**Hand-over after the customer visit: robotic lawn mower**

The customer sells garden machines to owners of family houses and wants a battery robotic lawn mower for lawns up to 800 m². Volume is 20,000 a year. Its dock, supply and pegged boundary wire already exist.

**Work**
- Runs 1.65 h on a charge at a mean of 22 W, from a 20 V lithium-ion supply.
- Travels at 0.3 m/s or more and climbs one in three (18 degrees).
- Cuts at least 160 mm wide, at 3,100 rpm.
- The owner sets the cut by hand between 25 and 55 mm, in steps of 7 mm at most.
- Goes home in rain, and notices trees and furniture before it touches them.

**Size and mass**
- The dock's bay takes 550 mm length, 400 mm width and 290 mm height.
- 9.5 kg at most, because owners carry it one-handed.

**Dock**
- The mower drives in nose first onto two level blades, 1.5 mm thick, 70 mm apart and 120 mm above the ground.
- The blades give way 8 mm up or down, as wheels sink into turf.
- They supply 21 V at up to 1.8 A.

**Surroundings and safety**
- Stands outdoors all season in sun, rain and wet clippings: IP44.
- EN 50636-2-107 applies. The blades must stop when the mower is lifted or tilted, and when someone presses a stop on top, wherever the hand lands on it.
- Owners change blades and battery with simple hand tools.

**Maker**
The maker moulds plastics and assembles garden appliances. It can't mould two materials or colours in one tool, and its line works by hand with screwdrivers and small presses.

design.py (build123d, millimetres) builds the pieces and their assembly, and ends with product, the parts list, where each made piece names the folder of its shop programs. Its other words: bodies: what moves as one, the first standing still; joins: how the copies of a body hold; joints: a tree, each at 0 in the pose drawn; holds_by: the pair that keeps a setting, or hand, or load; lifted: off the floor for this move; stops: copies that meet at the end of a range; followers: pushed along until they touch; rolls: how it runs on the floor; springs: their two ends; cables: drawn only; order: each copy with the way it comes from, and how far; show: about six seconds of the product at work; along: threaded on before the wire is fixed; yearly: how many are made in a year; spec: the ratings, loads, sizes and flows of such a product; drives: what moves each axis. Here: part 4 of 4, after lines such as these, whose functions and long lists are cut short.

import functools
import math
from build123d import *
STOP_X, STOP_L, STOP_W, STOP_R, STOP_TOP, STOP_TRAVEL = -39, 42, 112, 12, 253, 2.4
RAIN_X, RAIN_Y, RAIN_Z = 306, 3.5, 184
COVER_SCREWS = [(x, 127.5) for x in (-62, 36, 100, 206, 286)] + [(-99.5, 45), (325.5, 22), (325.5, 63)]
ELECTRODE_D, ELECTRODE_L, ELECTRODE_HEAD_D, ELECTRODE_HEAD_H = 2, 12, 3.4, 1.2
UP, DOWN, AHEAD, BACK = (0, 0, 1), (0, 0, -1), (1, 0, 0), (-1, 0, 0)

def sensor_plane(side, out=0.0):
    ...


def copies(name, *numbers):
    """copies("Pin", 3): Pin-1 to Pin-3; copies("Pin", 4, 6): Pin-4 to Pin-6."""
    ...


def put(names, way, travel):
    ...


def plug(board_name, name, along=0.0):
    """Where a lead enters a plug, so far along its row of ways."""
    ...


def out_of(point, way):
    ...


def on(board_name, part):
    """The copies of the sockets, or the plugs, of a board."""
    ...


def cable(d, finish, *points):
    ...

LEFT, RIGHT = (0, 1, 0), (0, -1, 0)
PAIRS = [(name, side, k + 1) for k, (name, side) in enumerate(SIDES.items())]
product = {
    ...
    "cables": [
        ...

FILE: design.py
        cable(4, "grey rubber", out_of(*plug("Front", "main")), ((254, -43, 157), BACK), ((235, -53, 124), (-0.3, -0.3, -1)), ((215, -60, 103), BACK), ((165, -66, 109), (-1, -0.4, 0)), ((110, -88, 103), BACK),
              ((58, -94, 130), (-1, 0, 0.8)), ((30, -85, 157), (-0.5, 1, 0)), plug("Main", "front")),
        # The two leads to the top cover lie in loops, so that it lifts far enough to unplug them
        cable(5, "grey rubber", out_of(*plug("Keypad", "main")), ((20, -8, 190), AHEAD), ((68, -36, 188), (0.2, -1, 0)), ((55, -80, 184), (-1, -0.6, 0)), ((16, -78, 172), (-1, 0.3, -0.3)), plug("Main", "keypad")),
        *[cable(1.4, finish, out_of(*plug("Stop", "main", core)), ((-32, 22, 180 + core), LEFT), ((-52, 44, 180 + core), BACK), ((-72, 18, 180 + core), RIGHT), ((-66, -45, 178 + core), (0.3, -1, 0)),
                ((-46 + core, -67, 168 + core), (0.7, -0.3, -0.6)), plug("Main", "stop", core))
          for core, finish in ((-2.5, "red rubber"), (0, "yellow rubber"), (2.5, "black rubber"))],
        *[cable(3, "black rubber", (tuple(sensor_plane(side, -19).origin), tuple(-sensor_plane(side).z_dir)), ((112, side * 92, 212), (-1, -side * 0.2, -0.3)), ((48, side * 58, 200), (-1, -side * 0.4, 0)),
                plug("Keypad", f"{name} head")) for name, side, _ in PAIRS],
        # The rain leads end in push-on sockets on the electrodes' pins, which are left out
        *[cable(1.4, "white rubber", ((RAIN_X, side * RAIN_Y, RAIN_Z - ELECTRODE_L), DOWN), ((298, 6 + side * RAIN_Y, 165), BACK), ((215, 46 + side, 178), (-1, 0.4, 0.1)), ((141, 64 + side, 186), BACK), ((30, 32 + side, 196), (-1, -0.2, 0.1)),
                plug("Keypad", "rain", side * 1.25)) for side in (1, -1)],
    ],
    "order": [
        {"put": ["Tub-1"]},
        put(copies("Swivel bush", 2), DOWN, 70), put(copies("Bush keeper", 2), DOWN, 45), put(copies("Keeper screw", 2), DOWN, 55),
        put(["Switch seal-1", "Vent seal-1"], DOWN, 10), put(["Main switch-1", "Vent plug-1", "Battery socket-1"], DOWN, 45), put(copies("Grommet", 2), AHEAD, 30),
        *[step for name, side, k in PAIRS for step in (
            {"group": f"{name} drive", "steps": [{"put": [f"Drive gearbox-{k}", f"Drive motor-{k}", f"Drive shaft-{k}"]}, put(f"Motor mount-{k}", (0, side, 0), 60),
                                                 *[put(copies(piece, 4 * k - 3, 4 * k), (0, side, 0), 50) for piece in ("Sealing washer", "Gearbox screw")],
                                                 put(f"Shaft seal-{k}", (0, side, 0), 45), put(f"Mount O-ring-{k}", (0, -side, 0), 100)]},
            put(f"@{name} drive", (0, side, 0), 110), put(copies("Mount screw", 4 * k - 3, 4 * k), (0, side, 0), 50),
            {"group": f"{name} caster wheel", "steps": [{"put": [f"Caster wheel-{k}"]}, *[put([f"Caster bearing outer ring-{j}", f"Caster bearing inner ring-{j}"], (0, side * way, 0), 15) for j, way in ((2 * k - 1, -1), (2 * k, 1))]]},
            {"group": f"{name} caster", "steps": [{"put": [f"Caster fork-{k}"]}, put(f"Caster pin-{k}", DOWN, 100), put(f"@{name} caster wheel", DOWN, 55), put(copies("Caster spacer", 2 * k - 1, 2 * k), DOWN, 50),
                                                  put(f"Caster pin-{k + 2}", (0, side, 0), 55), put(f"Caster clip-{k + 2}", BACK, 45), put(f"Lift magnet-{k}", UP, 10), put(f"Caster spring-{k}", UP, 45)]},
            put(f"@{name} caster", DOWN, 80), {"put": [f"Caster clip-{k}"], "path": [[-16, 0, 0], [0, 0, 70]]}, put(f"Tower cap-{k}", UP, 80))],
        {"group": "height unit", "steps": [{"put": ["Motor cup-1"]}, put("Motor O-ring-1", UP, 135), put(["Cutter motor-1", "Cutter motor shaft-1"], UP, 160), put(copies("Cutter motor screw", 3), DOWN, 30),
                                           put("Height drum-1", DOWN, 160), put("Drum head-1", UP, 50), put(copies("Drum screw", 3), UP, 40)]},
        # With the drum turned to the last mark, the cup's slot stands clear below it, and the motor's two plugs are drawn out through it
        put("@height unit", UP, 130), {"group": "bellows", "steps": [{"put": ["Bellows-1"]}, put("Bellows clamp-1", UP, 15)]},
        put("@bellows", DOWN, 70), put("Shield-1", DOWN, 40), put(copies("Shield screw", 3), DOWN, 40),
        put("Cutter hub-1", DOWN, 30), put("Hub washer-1", DOWN, 20), put("Hub screw-1", DOWN, 30),
        {"group": "disc", "steps": [{"put": ["Blade disc-1"]}, put(copies("Blade insert", 3), DOWN, 15), put(copies("Blade", 3), DOWN, 10), put(copies("Blade screw", 3), DOWN, 20)]},
        put("@disc", DOWN, 30), put(copies("Disc screw", 3), DOWN, 25),
        {"group": "contacts", "steps": [{"put": ["Contact holder-1"]}, put(copies("Charging contact", 2), AHEAD, 25), put(copies("Ring terminal", 2), AHEAD, 25), put(copies("Contact screw", 2), AHEAD, 30)]},
        put("@contacts", AHEAD, 25), put(copies("Holder screw", 2), AHEAD, 35),
        {"group": "main board", "steps": [{"put": ["Main board-1"]}, put(on("Main", "Socket"), UP, 10), put("Thermal pad-1", DOWN, 10), put("Heat sink-1", DOWN, 10), put(copies("Heat sink screw", 2), UP, 25)]},
        {"group": "front board", "steps": [{"put": ["Front board-1"]}, put(on("Front", "Socket"), UP, 10)]},
        put("@main board", UP, 130), put("@front board", UP, 120), put(copies("Board screw", 9), UP, 120), put(on("Main", "Plug") + on("Front", "Plug"), UP, 110), put("Housing gasket-1", UP, 100),
        {"group": "stop board", "steps": [{"put": ["Stop board-1"]}, *[put([f"Stop switch{part}-{k}" for part in ("", " plunger", " terminals")], UP, 10) for k in (1, 2)], put(on("Stop", "Socket"), DOWN, 10)]},
        {"group": "keypad board", "steps": [{"put": ["Keypad board-1"]}, put(on("Keypad", "Socket"), DOWN, 10)]},
        {"group": "cover", "steps": [{"put": ["Top cover-1"]}, put("@keypad board", DOWN, 80), put(copies("Board screw", 10, 13), DOWN, 90), put("Keypad overlay-1", UP, 15),
                                     put(copies("Post seal", 2), UP, 15), put(copies("Stop spring", 2), UP, 20), put("Stop bar-1", UP, 30), put(copies("Stop washer", 2), DOWN, 80), put(copies("Stop screw", 2), DOWN, 90),
                                     put("@stop board", DOWN, 75), put(copies("Board screw", 14, 15), DOWN, 75),
                                     put(copies("Sensor sleeve", 2), tuple(sensor_plane(1).z_dir), 70), put(copies("Ultrasonic sensor", 2), tuple(sensor_plane(1).z_dir), 90), put(copies("Rain electrode", 2), UP, 20),
                                     put("Collar-1", UP, 40), put(copies("Sealing washer", 9, 11), DOWN, 70), put(copies("Collar screw", 3), DOWN, 75), put(on("Keypad", "Plug") + on("Stop", "Plug"), DOWN, 75)]},
        put("@cover", UP, 100), put(copies("Cover screw", 2 * len(COVER_SCREWS)), UP, 110),
        put(["Spindle O-ring-1", "Detent spring-1"], UP, 35), put("Detent ball-1", UP, 25), put("Knob-1", UP, 30), put("Knob screw-1", UP, 30), put("Knob label-1", UP, 10),
        put("Shell-1", UP, 240), put(copies("Shell screw", 6), DOWN, 200), put("Nose-1", DOWN, 150), put(copies("Nose screw", 2), DOWN, 110),
        *[step for name, side, k in PAIRS for step in (
            {"group": f"{name} wheel", "steps": [{"put": [f"Drive wheel-{k}"]}, put(f"Wheel hub-{k}", (0, -side, 0), 25), put(f"Tyre-{k}", (0, side, 0), 45)]},
            put(f"@{name} wheel", (0, side, 0), 50), put(f"Wheel washer-{k}", (0, side, 0), 30), put(f"Wheel nut-{k}", (0, side, 0), 30), put(f"Wheel cap-{k}", (0, side, 0), 35))],
        put("Battery pad-1", DOWN, 40), put("Battery-1", DOWN, 40), put("Battery plug-1", DOWN, 40),
        {"group": "hatch", "steps": [{"put": ["Battery hatch-1"]}, put("Hatch seal-1", UP, 10)]}, put("@hatch", DOWN, 20), put(copies("Hatch screw", 6), DOWN, 30),
    ],
    "show": [
        {"move": {"height dial": 225}, "seconds": 1.3},
        {"move": {"roll": 600, "cutter": 2160}, "seconds": 2, "steady": True},
        {"move": {"roll": 540, "cutter": 2880, "left swivel.turn": 180, "right swivel.turn": 180}, "seconds": 0.7},
        {"move": {"roll": 200, "cutter": 4140}, "seconds": 1.2, "steady": True},
        {"move": {"stop bar": -STOP_TRAVEL, "cutter": 4320}, "seconds": 0.4}, {"move": {"stop bar": 0}, "seconds": 0.3},
        {"move": {"height dial": 0}, "seconds": 1},
    ],
    "spec": {"size": [485, 362, 257], "grams": 8200, "volts": 20, "watts": 22, "run_hours": 1.65, "ip": 44, "rpm": 3100, "use": "outdoor, wet"},
}
